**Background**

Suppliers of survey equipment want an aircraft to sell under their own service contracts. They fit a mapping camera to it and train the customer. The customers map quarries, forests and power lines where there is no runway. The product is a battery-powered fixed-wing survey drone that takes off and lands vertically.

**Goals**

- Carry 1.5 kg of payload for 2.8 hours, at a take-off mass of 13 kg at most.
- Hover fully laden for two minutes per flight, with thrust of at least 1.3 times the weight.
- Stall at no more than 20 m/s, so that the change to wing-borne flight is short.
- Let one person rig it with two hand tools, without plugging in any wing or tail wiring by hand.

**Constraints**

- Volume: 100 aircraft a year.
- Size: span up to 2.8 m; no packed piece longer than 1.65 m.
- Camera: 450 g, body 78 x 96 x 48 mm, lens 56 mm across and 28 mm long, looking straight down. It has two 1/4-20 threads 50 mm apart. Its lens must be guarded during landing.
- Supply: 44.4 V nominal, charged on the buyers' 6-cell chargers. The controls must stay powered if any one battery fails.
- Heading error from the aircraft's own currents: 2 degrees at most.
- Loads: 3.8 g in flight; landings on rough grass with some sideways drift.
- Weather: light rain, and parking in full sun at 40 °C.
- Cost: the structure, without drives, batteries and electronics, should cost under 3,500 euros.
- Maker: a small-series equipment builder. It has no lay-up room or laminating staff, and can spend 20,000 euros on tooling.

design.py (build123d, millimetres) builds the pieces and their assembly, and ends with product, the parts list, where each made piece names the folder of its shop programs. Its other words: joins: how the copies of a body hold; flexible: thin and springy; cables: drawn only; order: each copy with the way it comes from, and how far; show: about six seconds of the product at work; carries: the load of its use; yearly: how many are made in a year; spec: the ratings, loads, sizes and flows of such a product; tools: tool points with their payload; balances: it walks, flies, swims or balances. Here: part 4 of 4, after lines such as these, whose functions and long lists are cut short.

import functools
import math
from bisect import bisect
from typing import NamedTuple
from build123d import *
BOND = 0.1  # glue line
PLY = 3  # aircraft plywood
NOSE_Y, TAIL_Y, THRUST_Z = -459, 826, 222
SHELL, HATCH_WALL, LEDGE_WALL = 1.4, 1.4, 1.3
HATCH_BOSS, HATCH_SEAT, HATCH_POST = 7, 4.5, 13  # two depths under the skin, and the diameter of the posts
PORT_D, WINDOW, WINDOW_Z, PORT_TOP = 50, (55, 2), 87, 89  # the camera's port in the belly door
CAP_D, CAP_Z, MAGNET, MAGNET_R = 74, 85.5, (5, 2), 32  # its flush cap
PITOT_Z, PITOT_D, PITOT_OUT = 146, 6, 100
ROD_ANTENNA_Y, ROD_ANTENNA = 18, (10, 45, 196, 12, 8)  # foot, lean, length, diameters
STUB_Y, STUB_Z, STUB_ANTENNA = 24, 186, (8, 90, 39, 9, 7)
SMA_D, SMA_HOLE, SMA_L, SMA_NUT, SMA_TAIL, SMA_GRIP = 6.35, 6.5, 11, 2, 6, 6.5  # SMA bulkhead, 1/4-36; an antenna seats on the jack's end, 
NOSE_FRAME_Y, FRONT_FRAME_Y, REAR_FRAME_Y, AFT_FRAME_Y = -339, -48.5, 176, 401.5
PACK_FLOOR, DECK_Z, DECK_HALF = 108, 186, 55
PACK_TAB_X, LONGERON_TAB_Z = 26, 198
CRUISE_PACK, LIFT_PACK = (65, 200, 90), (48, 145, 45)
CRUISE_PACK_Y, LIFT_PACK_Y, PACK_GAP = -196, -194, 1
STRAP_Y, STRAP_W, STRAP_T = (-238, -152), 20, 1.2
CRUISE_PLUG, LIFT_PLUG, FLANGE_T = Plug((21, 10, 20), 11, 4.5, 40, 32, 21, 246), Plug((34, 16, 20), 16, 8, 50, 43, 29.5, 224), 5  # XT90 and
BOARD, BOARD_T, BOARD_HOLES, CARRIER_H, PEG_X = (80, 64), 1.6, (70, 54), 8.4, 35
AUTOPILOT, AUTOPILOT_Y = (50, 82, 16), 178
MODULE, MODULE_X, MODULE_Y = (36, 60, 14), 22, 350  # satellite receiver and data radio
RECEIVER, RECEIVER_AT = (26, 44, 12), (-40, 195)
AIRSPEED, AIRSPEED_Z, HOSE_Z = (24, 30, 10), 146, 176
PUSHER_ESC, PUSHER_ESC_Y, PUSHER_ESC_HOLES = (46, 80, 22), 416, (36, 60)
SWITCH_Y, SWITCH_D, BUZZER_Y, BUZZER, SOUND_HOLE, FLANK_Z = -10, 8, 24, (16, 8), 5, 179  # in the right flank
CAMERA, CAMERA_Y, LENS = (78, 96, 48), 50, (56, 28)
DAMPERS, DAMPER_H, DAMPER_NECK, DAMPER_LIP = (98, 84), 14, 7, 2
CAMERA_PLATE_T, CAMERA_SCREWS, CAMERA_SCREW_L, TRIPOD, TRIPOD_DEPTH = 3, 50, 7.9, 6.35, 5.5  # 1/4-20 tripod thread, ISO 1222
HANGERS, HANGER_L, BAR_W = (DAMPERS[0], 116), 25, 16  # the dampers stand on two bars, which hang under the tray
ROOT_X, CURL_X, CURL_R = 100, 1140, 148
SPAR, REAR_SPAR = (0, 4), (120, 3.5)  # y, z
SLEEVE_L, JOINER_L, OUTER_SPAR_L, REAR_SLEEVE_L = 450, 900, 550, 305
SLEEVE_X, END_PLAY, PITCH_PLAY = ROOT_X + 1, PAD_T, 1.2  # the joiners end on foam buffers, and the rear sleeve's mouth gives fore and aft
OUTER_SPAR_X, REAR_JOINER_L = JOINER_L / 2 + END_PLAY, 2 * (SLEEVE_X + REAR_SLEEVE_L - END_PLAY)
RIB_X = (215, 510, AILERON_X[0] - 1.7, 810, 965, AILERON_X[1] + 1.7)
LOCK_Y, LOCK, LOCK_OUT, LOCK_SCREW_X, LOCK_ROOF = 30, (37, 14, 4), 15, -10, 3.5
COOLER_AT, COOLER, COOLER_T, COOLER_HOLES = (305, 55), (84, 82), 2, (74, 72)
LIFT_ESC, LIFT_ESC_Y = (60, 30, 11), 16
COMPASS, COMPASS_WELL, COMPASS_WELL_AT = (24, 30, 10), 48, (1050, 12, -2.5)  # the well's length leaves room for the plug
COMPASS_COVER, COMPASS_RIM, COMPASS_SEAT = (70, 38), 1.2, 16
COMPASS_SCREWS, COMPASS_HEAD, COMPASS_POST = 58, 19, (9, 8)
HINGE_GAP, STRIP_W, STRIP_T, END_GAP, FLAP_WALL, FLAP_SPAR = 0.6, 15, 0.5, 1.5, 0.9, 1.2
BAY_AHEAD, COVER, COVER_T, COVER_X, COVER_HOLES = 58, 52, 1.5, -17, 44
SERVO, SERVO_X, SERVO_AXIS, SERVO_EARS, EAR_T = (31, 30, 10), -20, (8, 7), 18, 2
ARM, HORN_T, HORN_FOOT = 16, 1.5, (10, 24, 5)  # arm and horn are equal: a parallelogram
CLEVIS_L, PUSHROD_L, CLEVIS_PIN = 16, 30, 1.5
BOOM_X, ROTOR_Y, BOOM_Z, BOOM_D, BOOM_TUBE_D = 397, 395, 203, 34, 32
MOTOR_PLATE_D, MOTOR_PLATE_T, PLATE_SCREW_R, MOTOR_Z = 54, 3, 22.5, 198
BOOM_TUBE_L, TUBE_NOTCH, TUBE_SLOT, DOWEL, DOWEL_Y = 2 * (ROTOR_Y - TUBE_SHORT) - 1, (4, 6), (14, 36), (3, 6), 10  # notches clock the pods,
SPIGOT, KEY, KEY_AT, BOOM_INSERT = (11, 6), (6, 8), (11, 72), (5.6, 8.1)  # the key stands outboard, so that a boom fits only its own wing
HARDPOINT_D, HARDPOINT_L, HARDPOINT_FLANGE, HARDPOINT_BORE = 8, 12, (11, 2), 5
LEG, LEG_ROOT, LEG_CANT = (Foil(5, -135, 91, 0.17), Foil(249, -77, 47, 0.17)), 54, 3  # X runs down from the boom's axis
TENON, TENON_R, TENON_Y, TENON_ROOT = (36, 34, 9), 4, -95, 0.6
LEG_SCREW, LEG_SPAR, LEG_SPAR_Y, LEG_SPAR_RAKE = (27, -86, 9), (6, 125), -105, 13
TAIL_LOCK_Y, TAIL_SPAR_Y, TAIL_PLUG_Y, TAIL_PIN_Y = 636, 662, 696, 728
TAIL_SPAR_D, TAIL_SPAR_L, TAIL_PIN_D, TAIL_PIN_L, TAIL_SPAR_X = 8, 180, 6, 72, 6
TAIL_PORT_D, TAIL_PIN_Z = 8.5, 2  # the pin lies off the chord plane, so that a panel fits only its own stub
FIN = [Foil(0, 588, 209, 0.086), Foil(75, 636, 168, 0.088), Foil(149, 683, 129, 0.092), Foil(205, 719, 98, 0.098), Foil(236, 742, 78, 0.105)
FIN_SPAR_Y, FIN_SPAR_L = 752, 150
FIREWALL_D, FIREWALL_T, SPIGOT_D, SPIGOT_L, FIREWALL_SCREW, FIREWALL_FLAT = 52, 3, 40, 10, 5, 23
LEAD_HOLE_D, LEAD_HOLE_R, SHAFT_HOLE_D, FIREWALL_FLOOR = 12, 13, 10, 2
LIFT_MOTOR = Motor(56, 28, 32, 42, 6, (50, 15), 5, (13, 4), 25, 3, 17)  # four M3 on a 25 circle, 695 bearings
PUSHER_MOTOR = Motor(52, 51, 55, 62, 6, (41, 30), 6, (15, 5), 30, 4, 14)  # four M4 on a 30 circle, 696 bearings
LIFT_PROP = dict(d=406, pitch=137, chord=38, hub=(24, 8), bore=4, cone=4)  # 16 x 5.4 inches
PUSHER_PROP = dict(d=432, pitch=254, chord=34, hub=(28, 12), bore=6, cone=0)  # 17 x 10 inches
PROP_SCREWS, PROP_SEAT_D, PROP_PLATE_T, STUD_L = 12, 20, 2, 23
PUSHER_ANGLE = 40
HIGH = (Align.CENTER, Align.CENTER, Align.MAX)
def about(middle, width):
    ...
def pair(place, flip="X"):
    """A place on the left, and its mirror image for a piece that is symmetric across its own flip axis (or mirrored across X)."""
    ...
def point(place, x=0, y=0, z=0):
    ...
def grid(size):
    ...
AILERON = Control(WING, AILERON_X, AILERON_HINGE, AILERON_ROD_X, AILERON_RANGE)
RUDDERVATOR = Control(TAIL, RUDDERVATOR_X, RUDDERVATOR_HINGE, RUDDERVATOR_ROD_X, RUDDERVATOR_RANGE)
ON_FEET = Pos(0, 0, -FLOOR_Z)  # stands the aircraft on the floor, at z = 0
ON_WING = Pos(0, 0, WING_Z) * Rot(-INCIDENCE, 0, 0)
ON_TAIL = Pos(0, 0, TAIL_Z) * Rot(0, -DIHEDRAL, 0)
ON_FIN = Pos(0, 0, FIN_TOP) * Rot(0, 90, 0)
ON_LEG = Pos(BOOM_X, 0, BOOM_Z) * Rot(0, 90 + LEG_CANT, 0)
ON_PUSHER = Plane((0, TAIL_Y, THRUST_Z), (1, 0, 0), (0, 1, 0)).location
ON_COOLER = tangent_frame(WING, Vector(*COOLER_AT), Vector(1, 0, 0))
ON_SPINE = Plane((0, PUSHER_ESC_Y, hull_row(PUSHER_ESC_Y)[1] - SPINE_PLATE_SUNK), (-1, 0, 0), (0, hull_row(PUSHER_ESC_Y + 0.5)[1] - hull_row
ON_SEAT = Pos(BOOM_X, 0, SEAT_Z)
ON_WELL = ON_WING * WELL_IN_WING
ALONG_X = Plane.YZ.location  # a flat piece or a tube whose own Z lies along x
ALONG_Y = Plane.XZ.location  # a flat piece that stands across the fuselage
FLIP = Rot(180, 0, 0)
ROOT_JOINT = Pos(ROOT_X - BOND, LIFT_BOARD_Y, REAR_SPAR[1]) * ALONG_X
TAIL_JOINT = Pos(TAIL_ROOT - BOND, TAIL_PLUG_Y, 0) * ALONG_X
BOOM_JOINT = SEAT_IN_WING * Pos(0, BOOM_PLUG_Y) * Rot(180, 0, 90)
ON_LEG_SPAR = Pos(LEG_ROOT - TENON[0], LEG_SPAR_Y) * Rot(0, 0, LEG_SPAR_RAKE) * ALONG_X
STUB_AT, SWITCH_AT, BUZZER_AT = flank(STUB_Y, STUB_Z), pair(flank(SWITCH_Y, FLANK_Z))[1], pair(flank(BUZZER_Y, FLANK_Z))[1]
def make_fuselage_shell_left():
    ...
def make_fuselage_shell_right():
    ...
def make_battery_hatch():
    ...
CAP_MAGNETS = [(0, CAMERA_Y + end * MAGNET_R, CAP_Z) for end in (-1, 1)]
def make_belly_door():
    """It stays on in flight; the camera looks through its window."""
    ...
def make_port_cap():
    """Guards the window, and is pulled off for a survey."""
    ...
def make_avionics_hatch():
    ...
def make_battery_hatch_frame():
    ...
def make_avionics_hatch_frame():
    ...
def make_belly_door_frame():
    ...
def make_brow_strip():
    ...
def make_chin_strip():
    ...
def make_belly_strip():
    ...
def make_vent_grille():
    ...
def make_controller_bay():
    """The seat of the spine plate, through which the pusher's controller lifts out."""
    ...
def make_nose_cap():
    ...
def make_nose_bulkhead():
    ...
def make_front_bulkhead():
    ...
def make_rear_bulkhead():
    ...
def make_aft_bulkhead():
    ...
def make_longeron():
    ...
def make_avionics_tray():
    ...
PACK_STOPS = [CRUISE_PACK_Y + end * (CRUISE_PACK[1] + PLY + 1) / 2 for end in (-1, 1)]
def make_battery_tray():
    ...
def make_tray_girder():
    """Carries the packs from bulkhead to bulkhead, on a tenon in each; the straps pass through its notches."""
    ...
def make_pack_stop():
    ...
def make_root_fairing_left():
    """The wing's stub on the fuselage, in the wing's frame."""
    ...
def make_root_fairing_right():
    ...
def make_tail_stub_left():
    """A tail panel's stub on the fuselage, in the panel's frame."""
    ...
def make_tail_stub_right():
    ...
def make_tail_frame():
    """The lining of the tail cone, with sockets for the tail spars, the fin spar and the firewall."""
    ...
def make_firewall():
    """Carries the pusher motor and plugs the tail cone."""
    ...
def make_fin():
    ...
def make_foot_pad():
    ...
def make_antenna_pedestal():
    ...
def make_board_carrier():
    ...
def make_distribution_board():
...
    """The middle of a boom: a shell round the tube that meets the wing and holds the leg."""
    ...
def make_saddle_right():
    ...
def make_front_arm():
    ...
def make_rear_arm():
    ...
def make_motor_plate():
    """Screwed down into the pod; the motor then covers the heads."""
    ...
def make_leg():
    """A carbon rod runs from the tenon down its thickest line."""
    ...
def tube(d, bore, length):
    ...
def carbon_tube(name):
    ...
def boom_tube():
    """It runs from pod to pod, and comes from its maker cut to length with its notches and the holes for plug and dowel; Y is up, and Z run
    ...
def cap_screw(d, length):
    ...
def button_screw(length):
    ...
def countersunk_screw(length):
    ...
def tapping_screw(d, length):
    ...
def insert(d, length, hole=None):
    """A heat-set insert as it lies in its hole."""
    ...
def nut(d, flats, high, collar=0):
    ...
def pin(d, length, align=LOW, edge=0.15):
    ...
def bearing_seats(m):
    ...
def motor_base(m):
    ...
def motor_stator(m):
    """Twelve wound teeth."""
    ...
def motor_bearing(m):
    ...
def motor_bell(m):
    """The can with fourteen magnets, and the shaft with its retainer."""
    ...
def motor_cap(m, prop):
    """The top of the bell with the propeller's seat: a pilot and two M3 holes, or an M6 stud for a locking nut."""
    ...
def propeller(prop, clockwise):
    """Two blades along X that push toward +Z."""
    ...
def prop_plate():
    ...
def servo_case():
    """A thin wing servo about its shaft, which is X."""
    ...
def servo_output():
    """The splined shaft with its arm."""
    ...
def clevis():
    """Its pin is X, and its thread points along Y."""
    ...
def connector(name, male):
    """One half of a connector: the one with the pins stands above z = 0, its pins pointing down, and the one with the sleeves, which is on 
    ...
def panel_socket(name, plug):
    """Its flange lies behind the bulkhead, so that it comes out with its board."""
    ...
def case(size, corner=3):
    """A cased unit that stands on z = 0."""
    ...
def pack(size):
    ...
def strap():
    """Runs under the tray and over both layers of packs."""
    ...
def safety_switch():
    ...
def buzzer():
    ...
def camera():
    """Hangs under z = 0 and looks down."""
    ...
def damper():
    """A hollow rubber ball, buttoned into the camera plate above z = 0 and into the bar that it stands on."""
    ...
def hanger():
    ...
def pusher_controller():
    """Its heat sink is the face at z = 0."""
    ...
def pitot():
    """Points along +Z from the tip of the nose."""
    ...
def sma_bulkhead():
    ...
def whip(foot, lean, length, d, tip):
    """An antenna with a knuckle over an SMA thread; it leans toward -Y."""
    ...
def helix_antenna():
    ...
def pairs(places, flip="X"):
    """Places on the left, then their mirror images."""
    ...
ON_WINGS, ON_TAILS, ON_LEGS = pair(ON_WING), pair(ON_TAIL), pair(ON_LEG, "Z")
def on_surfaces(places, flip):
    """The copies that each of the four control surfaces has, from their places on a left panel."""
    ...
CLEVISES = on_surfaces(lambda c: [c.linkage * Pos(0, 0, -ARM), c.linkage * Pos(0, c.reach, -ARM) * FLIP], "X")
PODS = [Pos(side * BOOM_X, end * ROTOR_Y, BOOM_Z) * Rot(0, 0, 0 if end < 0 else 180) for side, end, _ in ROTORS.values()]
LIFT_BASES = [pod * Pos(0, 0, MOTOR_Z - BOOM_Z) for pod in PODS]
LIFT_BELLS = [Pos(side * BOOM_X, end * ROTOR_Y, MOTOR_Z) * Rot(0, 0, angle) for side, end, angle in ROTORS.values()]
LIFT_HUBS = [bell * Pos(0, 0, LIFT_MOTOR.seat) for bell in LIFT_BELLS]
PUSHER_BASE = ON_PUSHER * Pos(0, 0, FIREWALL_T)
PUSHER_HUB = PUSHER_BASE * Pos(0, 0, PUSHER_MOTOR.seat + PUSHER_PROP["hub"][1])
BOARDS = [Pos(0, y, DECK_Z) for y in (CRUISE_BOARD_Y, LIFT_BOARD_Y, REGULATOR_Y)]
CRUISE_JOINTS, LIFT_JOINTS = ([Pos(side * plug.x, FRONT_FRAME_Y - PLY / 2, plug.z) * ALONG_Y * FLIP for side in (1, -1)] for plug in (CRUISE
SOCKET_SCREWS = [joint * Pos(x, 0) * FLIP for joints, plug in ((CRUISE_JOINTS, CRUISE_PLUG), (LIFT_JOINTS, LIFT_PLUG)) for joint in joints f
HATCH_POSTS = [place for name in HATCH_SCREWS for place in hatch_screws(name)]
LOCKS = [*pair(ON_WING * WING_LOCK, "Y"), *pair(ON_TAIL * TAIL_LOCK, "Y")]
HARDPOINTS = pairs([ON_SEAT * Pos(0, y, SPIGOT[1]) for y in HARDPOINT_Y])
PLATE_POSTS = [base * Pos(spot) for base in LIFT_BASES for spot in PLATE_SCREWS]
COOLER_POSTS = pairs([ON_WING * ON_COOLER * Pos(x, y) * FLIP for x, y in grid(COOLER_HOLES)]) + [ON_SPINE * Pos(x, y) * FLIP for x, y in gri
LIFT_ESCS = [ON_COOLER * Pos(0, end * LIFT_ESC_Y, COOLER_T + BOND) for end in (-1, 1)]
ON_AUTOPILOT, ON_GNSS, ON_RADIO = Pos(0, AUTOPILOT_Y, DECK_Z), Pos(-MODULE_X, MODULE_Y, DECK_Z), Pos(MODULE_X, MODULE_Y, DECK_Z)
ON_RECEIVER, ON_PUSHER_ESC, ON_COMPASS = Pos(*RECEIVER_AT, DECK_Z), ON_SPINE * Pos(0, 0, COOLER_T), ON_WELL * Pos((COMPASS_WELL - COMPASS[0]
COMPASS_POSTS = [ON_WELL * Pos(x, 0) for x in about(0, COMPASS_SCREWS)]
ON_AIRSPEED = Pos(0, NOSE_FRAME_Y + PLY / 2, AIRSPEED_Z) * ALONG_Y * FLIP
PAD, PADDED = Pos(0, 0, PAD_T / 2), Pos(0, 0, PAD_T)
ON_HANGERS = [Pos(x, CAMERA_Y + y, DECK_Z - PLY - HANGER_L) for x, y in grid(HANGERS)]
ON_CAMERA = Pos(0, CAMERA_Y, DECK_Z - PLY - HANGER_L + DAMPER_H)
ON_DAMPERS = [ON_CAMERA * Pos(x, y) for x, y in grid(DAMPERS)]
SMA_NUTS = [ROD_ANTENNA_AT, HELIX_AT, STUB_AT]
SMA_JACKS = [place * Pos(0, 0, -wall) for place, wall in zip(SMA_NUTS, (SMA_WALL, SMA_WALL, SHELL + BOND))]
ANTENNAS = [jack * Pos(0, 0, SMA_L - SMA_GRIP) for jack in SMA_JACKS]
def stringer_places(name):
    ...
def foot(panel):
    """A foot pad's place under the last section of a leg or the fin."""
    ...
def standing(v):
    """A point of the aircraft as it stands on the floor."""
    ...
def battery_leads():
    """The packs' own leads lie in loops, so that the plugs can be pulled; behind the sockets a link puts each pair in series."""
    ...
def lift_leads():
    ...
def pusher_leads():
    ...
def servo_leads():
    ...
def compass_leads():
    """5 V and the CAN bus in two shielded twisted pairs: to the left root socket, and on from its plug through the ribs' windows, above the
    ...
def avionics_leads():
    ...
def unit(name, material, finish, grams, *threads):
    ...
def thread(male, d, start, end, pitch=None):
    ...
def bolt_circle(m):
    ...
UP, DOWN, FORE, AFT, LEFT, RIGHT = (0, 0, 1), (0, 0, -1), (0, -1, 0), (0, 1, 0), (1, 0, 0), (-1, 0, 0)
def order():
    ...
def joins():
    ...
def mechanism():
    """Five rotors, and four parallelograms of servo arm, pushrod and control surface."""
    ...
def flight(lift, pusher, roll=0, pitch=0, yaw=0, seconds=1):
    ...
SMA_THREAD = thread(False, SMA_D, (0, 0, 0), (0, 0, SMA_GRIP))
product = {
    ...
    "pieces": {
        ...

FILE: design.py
        "Control receiver": unit("radio control receiver 5 V 0.5 W", "ABS", "#202024 plastic", 14), "Airspeed sensor": unit("airspeed sensor 5 V", "ABS", "#202024 plastic", 6),
        "Safety switch": unit("safety switch, lit push button 8 mm", "ABS", "#c0281e plastic", 2), "Buzzer": unit("piezo buzzer 5 V", "ABS", "#151516 plastic", 4),
        "Camera": unit("survey camera 24 megapixels with 25 mm lens, 12 V 5 W", "aluminium", "#202024 plastic", 450, *(thread(False, TRIPOD, (0, y, 0), (0, y, -TRIPOD_DEPTH), 1.27) for y in about(0, CAMERA_SCREWS))),
        "Camera screw": unit("socket cap screw 1/4-20 x 5/16", "steel", "blackened steel", 5, thread(True, TRIPOD, (0, 0, 0), (0, 0, -CAMERA_SCREW_L), 1.27)),
        "Lead bush": unit("silicone cable bush 12 x 10 x 13", "silicone", "black rubber", 0.5),
        "Damper": unit("rubber damper ball 15 x 14", "silicone", "#2a6fd0 rubber", 2), "Camera window": unit("coated optical window 55 x 2", "glass", "clear", 12),
        "Camera hanger": unit("hexagon standoff M3 x 25, female-female, 5.5 across flats, brass", "brass", "brass", 4.8, thread(False, 3, (0, 0, 0), (0, 0, 8)), thread(False, 3, (0, 0, HANGER_L), (0, 0, HANGER_L - 8))),
        "Boom insert": unit("heat-set insert M4 x 8.1, 6.3 over the knurl, for a 5.6 hole", "brass", "brass", 1.1, thread(False, 4, (0, 0, 0), (0, 0, -BOOM_INSERT[1]))),
        "Pitot tube": unit("pitot-static tube 6 x 116", "aluminium", "#77746e paint", 6),
        "Rod antenna": unit("dipole antenna 900 MHz, SMA", "ABS", "#151516 plastic", 22, SMA_THREAD), "Stub antenna": unit("stub antenna 2.4 GHz, SMA", "ABS", "#151516 plastic", 6, SMA_THREAD),
        "Helix antenna": unit("helix satellite antenna, SMA", "ABS", "#151516 plastic", 24, SMA_THREAD),
        "Antenna jack": unit("SMA bulkhead jack, thread 11 long", "brass", "brass", 3, thread(True, SMA_D, (0, 0, 0), (0, 0, SMA_L))),
        "Antenna nut": unit("SMA nut 1/4-36", "brass", "brass", 0.5, thread(False, SMA_D, (0, 0, 0), (0, 0, SMA_NUT))),
        **{name: {"bought": size} for size, names in {
            "ISO4762 M3x8": ("Motor screw", "Lock screw", "Hatch screw", "Hanger screw"), "ISO4762 M3x16": ("Propeller screw",), "ISO4762 M4x10": ("Pusher screw",), "ISO4762 M4x20": ("Boom screw",),
            "ISO7380 M3x6": ("Cooler screw",), "ISO7380 M3x8": ("Socket screw",), "ISO7380 M3x10": ("Firewall screw",), "ISO10642 M3x8": ("Plate screw",), "ISO10642 M3x10": ("Leg screw",),
            "TAPPING 2.2x6.5": ("Servo screw", "Cover screw"), "TAPPING 2.9x9.5": ("Board screw",), "INSERT M3x4": ("Hatch insert", "Cooler insert", "Leg insert", "Pod insert", "Compass insert"), "ISO7040 M6": ("Propeller nut",),
            "ISO2338 3x6": ("Boom dowel",), "MAGNET 5x2": ("Door magnet",), "ROD M2x30": ("Pushrod",), "ISO4032 M2": ("Pushrod nut",), "ISO2338 1.5x5": ("Clevis pin",)}.items() for name in names}},
    **mechanism(),
    "joins": joins(),
    "tools": [{"on": "Camera plate-1", "at": standing(ON_CAMERA.position), "payload_kg": 1.5}],  # the rated payload, of which the camera is a part
    # Lift rail: two lift packs in series, 44.4 V, 65 A in hover with the full payload and 160 A at most, through 180 A plugs, which isolate it, 8 AWG and the Distribution board with its two 100 A fuses side by side.
    #   The lift packs have no cut-off of their own, which would drop the aircraft: the autopilot watches their voltage and current.
    #   Each lift motor: its own 60 A controller on a cooling plate; 12 AWG from an XT60 plug on the board through the root plug, three 16 AWG phases through the boom plug, throttle from the autopilot.
    #   Pusher motor: the 115 A controller under the spine plate; 12 AWG in, three 14 AWG phases through the tail cone, throttle from the autopilot.
    # Each board comes out with its two battery sockets, which are soldered to it on the bench.
    # Regulator board, fed from both rails, each through a 3 A fuse and diodes, so that either pair of packs flies the controls; at worst it draws 42 of the lift packs' 235 Wh in a flight:
    #   5 V 3 A on a Micro-Fit plug for the autopilot, and from it both receivers, the airspeed sensor, the compass and the buzzer;
    #   7.4 V 5 A on an XT30 for the autopilot's servo rail; 12 V 2 A on a JST XA for the data radio and the camera.
    #   Only the two 44.4 V inlets, which are wired alike, share a plug (JST VH): no lead fits a socket of another voltage.
    # Four servos, each with its driver and potentiometer: autopilot outputs, through the root and tail plugs. No motor has a mechanical brake or an encoder.
    # Sensors: pitot by two hoses to the airspeed sensor; the compass in the outer left wing, far from packs and power leads, by its own CAN lead through the root plug; helix antenna to the satellite receiver;
    #   a sense lead from each power board; all end at the autopilot.
    # Stop: the safety switch, or the cut command through the control receiver, takes the throttle signal from all five controllers.
    # Lock: the autopilot holds the pusher's throttle at zero from arming until 10 m above take-off, and through the whole vertical descent and after touchdown until disarming.
    "cables": [*battery_leads(), *lift_leads(), *pusher_leads(), *servo_leads(), *avionics_leads(), *compass_leads()],
    "order": order(),
    "show": [flight(0, 0, 1, 1, seconds=0.6), flight(0, 0, -1, -1, seconds=0.8), flight(0, 0, seconds=0.4), flight(5, 0, seconds=1.5), flight(9, 4, pitch=-0.4, seconds=1.2),
             flight(9, 8, roll=0.7, yaw=0.7, seconds=1), flight(9, 11, seconds=0.8)],

    "carries": [{"on": ["Battery tray-1"], "newtons": 170}, {"on": ["Camera plate-1"], "newtons": 52}],  # packs and full payload at 3.8 g, beyond the weights drawn
    "spec": {"grams": 13000, "volts": 44.4, "run_hours": 2.8,
             "loads": [*({"on": f"Leg-{k + 1}", "newtons": newtons, "way": list(way), "at": standing(point(ON_LEGS[k] * foot(LEG), z=-5))}
                         for k, inward in enumerate((RIGHT, LEFT)) for newtons, way in ((75, inward), (220, UP))),  # a landing with drift, and a hard one
                       *({"on": f"Motor plate-{k + 1}", "newtons": 57, "way": list(UP), "at": standing(base.position)} for k, base in enumerate(LIFT_BASES)),  # full thrust
                       *({"on": f"Wing sleeve-{k + 1}", "newtons": 240, "way": list(UP), "at": standing(pair(ON_WING * Pos(RIB_X[1], *SPAR))[k].position)} for k in range(2))]},  # lift at 3.8 g, less the wing's own weight
}

if __name__ == "__main__":
    hardpoint, tongue, cover, horn, pad, plate, carrier = make_hardpoint(), make_lock_tongue(), make_servo_cover(), make_horn(), make_foot_pad(), make_motor_plate(), make_board_carrier()
    m3x8, insert_m3, small_screw, sma_nut = cap_screw(3, 8), insert(3, 4), tapping_screw(2.2, 6.5), nut(SMA_D, 8, SMA_NUT)

    def each(places, piece):
        return [ON_FEET * place * piece for place in places]

    def along_span(x, y, z, panel=ON_WING, flip="X"):
        return pair(panel * Pos(x, y, z) * ALONG_X, flip)

    assembly = Compound(children=[
        ON_FEET * make_fuselage_shell_left(),  # Fuselage shell left-1
        ON_FEET * make_fuselage_shell_right(),  # Fuselage shell right-1
        ON_FEET * make_nose_cap(),  # Nose cap-1
        ON_FEET * make_battery_hatch(),  # Battery hatch-1
        ON_FEET * make_avionics_hatch(),  # Avionics hatch-1
        ON_FEET * make_belly_door(),  # Belly door-1
        ON_FEET * make_port_cap(),  # Port cap-1
        ON_FEET * Pos(0, CAMERA_Y, WINDOW_Z) * pin(*WINDOW, edge=0.2),  # Camera window-1
        ON_FEET * make_controller_bay(),  # Controller bay-1
        ON_FEET * make_vent_grille(),  # Vent grille-1
        ON_FEET * make_brow_strip(),  # Brow strip-1
        ON_FEET * make_chin_strip(),  # Chin strip-1
        ON_FEET * make_belly_strip(),  # Belly strip-1
        ON_FEET * make_battery_hatch_frame(),  # Battery hatch frame-1
        ON_FEET * make_avionics_hatch_frame(),  # Avionics hatch frame-1
        ON_FEET * make_belly_door_frame(),  # Belly door frame-1
        *each([post * Pos(0, 0, -HATCH_BOSS) for post in HATCH_POSTS], insert_m3),  # Hatch insert
        *each([post * Pos(0, 0, -HATCH_SEAT) for post in HATCH_POSTS], m3x8),  # Hatch screw
        *each([Pos(x, y, z - below) for below in (0, MAGNET[1]) for x, y, z in CAP_MAGNETS], pin(*MAGNET, edge=0.2)),  # Door magnet
        ON_FEET * Pos(0, NOSE_FRAME_Y) * ALONG_Y * make_nose_bulkhead(),  # Nose bulkhead-1
        ON_FEET * Pos(0, FRONT_FRAME_Y) * ALONG_Y * make_front_bulkhead(),  # Front bulkhead-1
        ON_FEET * Pos(0, REAR_FRAME_Y) * ALONG_Y * make_rear_bulkhead(),  # Rear bulkhead-1
        ON_FEET * Pos(0, AFT_FRAME_Y) * ALONG_Y * make_aft_bulkhead(),  # Aft bulkhead-1
        *each(pair(Pos(DECK_HALF + PLY / 2, 0) * ALONG_X, "Z"), make_longeron()),  # Longeron
        ON_FEET * Pos(0, 0, DECK_Z - PLY / 2) * make_avionics_tray(),  # Avionics tray-1
        ON_FEET * Pos(0, 0, PACK_FLOOR - PLY / 2) * make_battery_tray(),  # Battery tray-1
        *each(pair(Pos(PACK_TAB_X, 0) * ALONG_X, "Z"), make_tray_girder()),  # Tray girder
        *each([Pos(0, y) * ALONG_Y for y in PACK_STOPS], make_pack_stop()),  # Pack stop
        ON_FEET * make_tail_frame(),  # Tail frame-1
        ON_FEET * ON_FIN * make_fin(),  # Fin-1
        ON_FEET * ON_FIN * Pos(0, FIN_SPAR_Y) * ALONG_X * carbon_tube("Fin spar"),  # Fin spar-1
        ON_FEET * ON_WINGS[0] * make_root_fairing_left(),  # Root fairing left-1
        ON_FEET * ON_WINGS[1] * make_root_fairing_right(),  # Root fairing right-1
        ON_FEET * ON_TAILS[0] * make_tail_stub_left(),  # Tail stub left-1
        ON_FEET * ON_TAILS[1] * make_tail_stub_right(),  # Tail stub right-1
        ON_FEET * along_span(0.5 - ROOT_X, *SPAR)[0] * carbon_tube("Centre sleeve"),  # Centre sleeve-1
        ON_FEET * along_span(0.5 - ROOT_X, *REAR_SPAR)[0] * carbon_tube("Rear centre sleeve"),  # Rear centre sleeve-1
        ON_FEET * along_span(-JOINER_L / 2, *SPAR)[0] * carbon_tube("Wing joiner"),  # Wing joiner-1
        ON_FEET * along_span(-REAR_JOINER_L / 2, *REAR_SPAR)[0] * carbon_tube("Rear joiner"),  # Rear joiner-1

        ON_FEET * ON_WINGS[0] * make_upper_skin_left(),  # Upper skin left-1
        ON_FEET * ON_WINGS[1] * make_upper_skin_right(),  # Upper skin right-1
        ON_FEET * ON_WINGS[0] * make_lower_skin_left(),  # Lower skin left-1
        ON_FEET * ON_WINGS[1] * make_lower_skin_right(),  # Lower skin right-1
        ON_FEET * ON_WINGS[0] * make_root_rib_left(),  # Root rib left-1
        ON_FEET * ON_WINGS[1] * make_root_rib_right(),  # Root rib right-1
        ON_FEET * ON_WINGS[0] * make_boom_rib_left(),  # Boom rib left-1
        ON_FEET * ON_WINGS[1] * make_boom_rib_right(),  # Boom rib right-1
        *each(along_span(RIB_X[0], 0, 0, flip="Z"), make_inner_rib()),  # Inner rib
        *each(along_span(RIB_X[1], 0, 0, flip="Z"), make_middle_rib()),  # Middle rib
        *each(along_span(RIB_X[2], 0, 0, flip="Z"), make_aileron_root_rib()),  # Aileron root rib
        *each(along_span(RIB_X[3], 0, 0, flip="Z"), make_servo_rib()),  # Servo rib
        *each(along_span(RIB_X[4], 0, 0, flip="Z"), make_outer_rib()),  # Outer rib
        *each(along_span(RIB_X[5], 0, 0, flip="Z"), make_tip_rib()),  # Tip rib
        *each(stringer_places("Inner stringer"), make_inner_stringer()),  # Inner stringer
        *each(stringer_places("Short stringer"), make_short_stringer()),  # Short stringer
        *each(stringer_places("Outer stringer"), make_outer_stringer()),  # Outer stringer
        *each(along_span(SLEEVE_X, *SPAR), carbon_tube("Wing sleeve")),  # Wing sleeve
        *each(along_span(OUTER_SPAR_X, *SPAR), carbon_tube("Outer spar")),  # Outer spar
        *each(along_span(SLEEVE_X, *REAR_SPAR), carbon_tube("Rear sleeve")),  # Rear sleeve
        *each(along_span((JOINER_L + END_PLAY) / 2, *SPAR), make_joiner_buffer()),  # Joiner buffer
        *each(along_span((REAR_JOINER_L + END_PLAY) / 2 + BOND, *REAR_SPAR), make_rear_buffer()),  # Rear buffer
        *each(pair(ON_WING * AILERON.hinge * Pos(0, -HINGE_GAP - PLY / 2, STRIP_T / 2) * Rot(90, 0, 0), "Z"), make_hinge_web()),  # Hinge web
        *each(pair(ON_WING * AILERON.hinge, "Z"), make_aileron_hinge_strip()),  # Aileron hinge strip
        ON_FEET * ON_WINGS[0] * make_aileron_left(),  # Aileron left-1
        ON_FEET * ON_WINGS[1] * make_aileron_right(),  # Aileron right-1
        ON_FEET * ON_WINGS[0] * make_aileron_root_left(),  # Aileron root left-1
        ON_FEET * ON_WINGS[1] * make_aileron_root_right(),  # Aileron root right-1
        ON_FEET * ON_WINGS[0] * make_servo_frame_left(),  # Servo frame left-1
        ON_FEET * ON_WINGS[1] * make_servo_frame_right(),  # Servo frame right-1
        ON_FEET * ON_WINGS[0] * make_cooler_frame_left(),  # Cooler frame left-1
        ON_FEET * ON_WINGS[1] * make_cooler_frame_right(),  # Cooler frame right-1
        *each(pair(ON_WING * ON_COOLER), make_cooling_plate()),  # Cooling plate
        *each([post * Pos(0, 0, -COOLER_T) for post in COOLER_POSTS], insert_m3),  # Cooler insert
        *each([*COOLER_POSTS, *(ON_SPINE * Pos(x, y) * FLIP for x, y in grid(PUSHER_ESC_HOLES))], button_screw(6)),  # Cooler screw
        *each(LOCKS, tongue),  # Lock tongue
        *each([lock * Pos(LOCK_SCREW_X, 0, LOCK[2] / 2 + LOCK_ROOF) for lock in LOCKS], m3x8),  # Lock screw

        ON_FEET * ON_TAILS[0] * make_tail_panel_left(),  # Tail panel left-1
        ON_FEET * ON_TAILS[1] * make_tail_panel_right(),  # Tail panel right-1
        ON_FEET * ON_TAILS[0] * make_ruddervator_left(),  # Ruddervator left-1
        ON_FEET * ON_TAILS[1] * make_ruddervator_right(),  # Ruddervator right-1
        *each(pair(ON_TAIL * RUDDERVATOR.hinge, "Z"), make_ruddervator_hinge_strip()),  # Ruddervator hinge strip
        *each(along_span(TAIL_SPAR_X, TAIL_SPAR_Y, 0, ON_TAIL), carbon_tube("Tail spar")),  # Tail spar
        *each(along_span(TAIL_SPAR_X, TAIL_PIN_Y, TAIL_PIN_Z, ON_TAIL), carbon_tube("Tail pin")),  # Tail pin

        *each(on_surfaces(lambda c: [c.bay * Pos(0, *SERVO_AXIS)], "Z"), servo_case()),  # Servo case
        *each(on_surfaces(lambda c: [c.linkage], "Y"), servo_output()),  # Servo arm
        *each(on_surfaces(lambda c: [c.bay * Pos(x, y, SERVO_AXIS[1] - EAR_T / 2) * FLIP for x, y in EAR_SCREWS], "X"), small_screw),  # Servo screw
        *each(on_surfaces(lambda c: [c.bay * Pos(0, 0, COVER_T / 2)], "Z"), cover),  # Servo cover
        *each(on_surfaces(lambda c: [c.bay * Pos(x, y) * FLIP for x, y in COVER_SCREWS], "X"), small_screw),  # Cover screw
        *each(on_surfaces(lambda c: [horn_place(c)], "Z"), horn),  # Horn
        *each(on_surfaces(lambda c: [c.linkage * Pos(0, (c.reach - PUSHROD_L) / 2, -ARM) * ALONG_Y], "X"), pin(2, PUSHROD_L, HIGH)),  # Pushrod
        *each(CLEVISES, clevis()),  # Clevis
        *each([place * Pos(0, CLEVIS_L + 1.6) * ALONG_Y for place in CLEVISES], nut(2, 4, 1.6)),  # Pushrod nut
        *each(on_surfaces(lambda c: [c.linkage * Pos(-2.5, y, -ARM) * ALONG_X for y in (0, c.reach)], "X"), pin(CLEVIS_PIN, 5)),  # Clevis pin

        ON_FEET * make_saddle_left(),  # Saddle left-1
        ON_FEET * make_saddle_right(),  # Saddle right-1
        *each(HARDPOINTS, hardpoint),  # Hardpoint
        *each(HARDPOINTS, insert(4, BOOM_INSERT[1], BOOM_INSERT[0])),  # Boom insert
        *each([place * Pos(0, 0, HARDPOINT_L) for place in HARDPOINTS], cap_screw(4, 20)),  # Boom screw
        *each(pair(Pos(BOOM_X, 0, BOOM_Z) * ALONG_Y), boom_tube()),  # Boom tube
        *each(pair(ON_SEAT * Pos(0, DOWEL_Y, -DOWEL[1] - 0.5)), pin(*DOWEL, edge=0.3)),  # Boom dowel
        *each(PODS[:2], make_front_arm()),  # Front arm
        *each(PODS[2:], make_rear_arm()),  # Rear arm
        *each([base * Pos(0, 0, -MOTOR_PLATE_T / 2) for base in LIFT_BASES], plate),  # Motor plate
        *each([post * Pos(0, 0, -MOTOR_PLATE_T) for post in PLATE_POSTS], insert_m3),  # Pod insert
        *each([post * Pos(0, 0, -0.15) for post in PLATE_POSTS], countersunk_screw(8)),  # Plate screw
        *each(ON_LEGS, make_leg()),  # Leg
        *each(pair(ON_LEG * ON_LEG_SPAR * Pos(0, 0, 1)), pin(*LEG_SPAR, edge=0.4)),  # Leg spar
        *each(pair(ON_LEG * Pos(*LEG_SCREW[:2], TENON[2] / 2)), insert_m3),  # Leg insert
        *each(pair(ON_LEG * Pos(*LEG_SCREW)), countersunk_screw(10)),  # Leg screw
        *each([*pair(ON_LEG * foot(LEG)), ON_FIN * foot(FIN)], pad),  # Foot pad

        *each(LIFT_BASES, motor_base(LIFT_MOTOR)),  # Lift motor base
        *each(LIFT_BASES, motor_stator(LIFT_MOTOR)),  # Lift motor stator
        *each([base * Pos(0, 0, z) for base in LIFT_BASES for z in bearing_seats(LIFT_MOTOR)], motor_bearing(LIFT_MOTOR)),  # Lift motor bearing
        *each(LIFT_BELLS, motor_bell(LIFT_MOTOR)),  # Lift motor bell
        *each(LIFT_BELLS, motor_cap(LIFT_MOTOR, LIFT_PROP)),  # Lift motor cap
        *each([base * Pos(p.X, p.Y, -MOTOR_PLATE_T) * FLIP for base in LIFT_BASES for p in bolt_circle(LIFT_MOTOR)], m3x8),  # Motor screw
        *each(LIFT_HUBS[::3], propeller(LIFT_PROP, clockwise=True)),  # Clockwise propeller
        *each(LIFT_HUBS[1:3], propeller(LIFT_PROP, clockwise=False)),  # Anticlockwise propeller
        *each([hub * Pos(0, 0, LIFT_PROP["hub"][1]) for hub in LIFT_HUBS], prop_plate()),  # Propeller plate
        *each([hub * Pos(x, 0, LIFT_PROP["hub"][1] + PROP_PLATE_T) for hub in LIFT_HUBS for x in about(0, PROP_SCREWS)], cap_screw(3, 16)),  # Propeller screw
        *each(pairs([ON_WING * place for place in LIFT_ESCS]), case(LIFT_ESC)),  # Lift controller

        ON_FEET * ON_PUSHER * make_firewall(),  # Firewall-1
        ON_FEET * ON_PUSHER * Pos(0, -LEAD_HOLE_R, -SPIGOT_L) * tube(LEAD_HOLE_D - 0.04, LEAD_HOLE_D - 2, SPIGOT_L + FIREWALL_T),  # Lead bush-1
        *each(pair(Pos(FIREWALL_FLAT, TAIL_Y - FIREWALL_SCREW, THRUST_Z) * ALONG_X), button_screw(10)),  # Firewall screw
        ON_FEET * PUSHER_BASE * motor_base(PUSHER_MOTOR),  # Pusher motor base-1
        ON_FEET * PUSHER_BASE * motor_stator(PUSHER_MOTOR),  # Pusher motor stator-1
        *each([PUSHER_BASE * Pos(0, 0, z) for z in bearing_seats(PUSHER_MOTOR)], motor_bearing(PUSHER_MOTOR)),  # Pusher motor bearing
        ON_FEET * PUSHER_BASE * motor_bell(PUSHER_MOTOR),  # Pusher motor bell-1
        ON_FEET * PUSHER_BASE * motor_cap(PUSHER_MOTOR, PUSHER_PROP),  # Pusher motor cap-1
        *each([ON_PUSHER * Pos(p.X, p.Y, -FIREWALL_FLOOR) * FLIP for p in bolt_circle(PUSHER_MOTOR)], cap_screw(4, 10)),  # Pusher screw
        ON_FEET * PUSHER_HUB * FLIP * Rot(0, 0, PUSHER_ANGLE) * propeller(PUSHER_PROP, clockwise=True),  # Pusher propeller-1
        ON_FEET * PUSHER_HUB * tube(18, 6.4, 1.6),  # Propeller washer-1
        ON_FEET * PUSHER_HUB * Pos(0, 0, 1.6) * nut(6, 10, 5.2, 1.8),  # Propeller nut-1
        ON_FEET * ON_SPINE * make_spine_plate(),  # Spine plate-1
        ON_FEET * ON_PUSHER_ESC * pusher_controller(),  # Pusher controller-1

        *each(pair(Pos((CRUISE_PACK[0] + PACK_GAP) / 2, CRUISE_PACK_Y, PACK_FLOOR)), pack(CRUISE_PACK)),  # Cruise pack
        *each(pair(Pos((LIFT_PACK[0] + PACK_GAP) / 2, LIFT_PACK_Y, PACK_FLOOR + CRUISE_PACK[2])), pack(LIFT_PACK)),  # Lift pack
        *each([Pos(0, y) * ALONG_Y for y in STRAP_Y], strap()),  # Battery strap
        *each(CRUISE_JOINTS, connector("Cruise", male=False)),  # Battery plug
        *each(CRUISE_JOINTS, panel_socket("Cruise", CRUISE_PLUG)),  # Battery socket
        *each(LIFT_JOINTS, connector("Lift", male=False)),  # Lift plug
        *each(LIFT_JOINTS, panel_socket("Lift", LIFT_PLUG)),  # Lift socket
        *each(SOCKET_SCREWS, button_screw(8)),  # Socket screw
        *each(pair(ON_WING * ROOT_JOINT), connector("Root", male=True)),  # Root plug
        *each(pair(ON_WING * ROOT_JOINT), connector("Root", male=False)),  # Root socket
        *each(pair(ON_WING * BOOM_JOINT), connector("Boom", male=True)),  # Boom plug
        *each(pair(ON_WING * BOOM_JOINT), connector("Boom", male=False)),  # Boom socket
        *each(pair(ON_TAIL * TAIL_JOINT), connector("Tail", male=True)),  # Tail plug
        *each(pair(ON_TAIL * TAIL_JOINT), connector("Tail", male=False)),  # Tail socket
        *each(BOARDS, carrier),  # Board carrier
        ON_FEET * BOARDS[0] * Pos(0, 0, CARRIER_H) * make_cruise_board(),  # Cruise board-1
        ON_FEET * BOARDS[1] * Pos(0, 0, CARRIER_H) * make_distribution_board(),  # Distribution board-1
        ON_FEET * BOARDS[2] * Pos(0, 0, CARRIER_H) * make_regulator_board(),  # Regulator board-1
        *each([place * Pos(x, y, CARRIER_H + BOARD_T) for place in BOARDS for x, y in grid(BOARD_HOLES)], tapping_screw(2.9, 9.5)),  # Board screw

        ON_FEET * ON_AUTOPILOT * PAD * make_autopilot_pad(),  # Autopilot pad-1
        *each([place * PAD for place in (ON_GNSS, ON_RADIO)], make_module_pad()),  # Module pad
        *each([place * PAD for place in (ON_AIRSPEED, ON_RECEIVER, ON_COMPASS)], make_sensor_pad()),  # Sensor pad
        ON_FEET * ON_AUTOPILOT * PADDED * case(AUTOPILOT),  # Autopilot-1
        ON_FEET * ON_GNSS * PADDED * case(MODULE),  # Satellite receiver-1
        ON_FEET * ON_RADIO * PADDED * case(MODULE),  # Data radio-1
        ON_FEET * ON_RECEIVER * PADDED * case(RECEIVER),  # Control receiver-1
        ON_FEET * ON_AIRSPEED * PADDED * case(AIRSPEED),  # Airspeed sensor-1
        ON_FEET * ON_COMPASS * PADDED * case(COMPASS),  # Compass-1
        ON_FEET * ON_WELL * make_compass_frame(),  # Compass frame-1
        ON_FEET * ON_WELL * make_compass_cover(),  # Compass cover-1
        *each([post * Pos(0, 0, COMPASS_SEAT) for post in COMPASS_POSTS], insert_m3),  # Compass insert
        *each([post * Pos(0, 0, COMPASS_HEAD - 0.15) for post in COMPASS_POSTS], countersunk_screw(8)),  # Compass screw
        ON_FEET * SWITCH_AT * safety_switch(),  # Safety switch-1
        ON_FEET * BUZZER_AT * Pos(0, 0, -SHELL - 0.3 - BUZZER[1]) * buzzer(),  # Buzzer-1
        ON_FEET * Pos(0, NOSE_Y, PITOT_Z) * ALONG_Y * pitot(),  # Pitot tube-1
        ON_FEET * ANTENNAS[0] * whip(*ROD_ANTENNA),  # Rod antenna-1
        ON_FEET * ANTENNAS[2] * whip(*STUB_ANTENNA),  # Stub antenna-1
        ON_FEET * make_antenna_pedestal(),  # Antenna pedestal-1
        ON_FEET * ANTENNAS[1] * helix_antenna(),  # Helix antenna-1
        *each(SMA_JACKS, sma_bulkhead()),  # Antenna jack
        *each(SMA_NUTS, sma_nut),  # Antenna nut
        ON_FEET * ON_CAMERA * Pos(0, 0, CAMERA_PLATE_T / 2) * make_camera_plate(),  # Camera plate-1
        ON_FEET * ON_CAMERA * camera(),  # Camera-1
        *each([ON_CAMERA * Pos(0, y, CAMERA_PLATE_T) for y in about(0, CAMERA_SCREWS)], cap_screw(TRIPOD, CAMERA_SCREW_L)),  # Camera screw
        *each(ON_DAMPERS, damper()),  # Damper
        *each(pair(ON_CAMERA * Pos(-HANGERS[0] / 2, 0, -DAMPER_H - CAMERA_PLATE_T / 2)), make_camera_bar()),  # Camera bar
        *each(ON_HANGERS, hanger()),  # Camera hanger
        *each([place * end for end in (Pos(0, 0, HANGER_L + PLY), Pos(0, 0, -CAMERA_PLATE_T) * FLIP) for place in ON_HANGERS], m3x8),  # Hanger screw
    ])
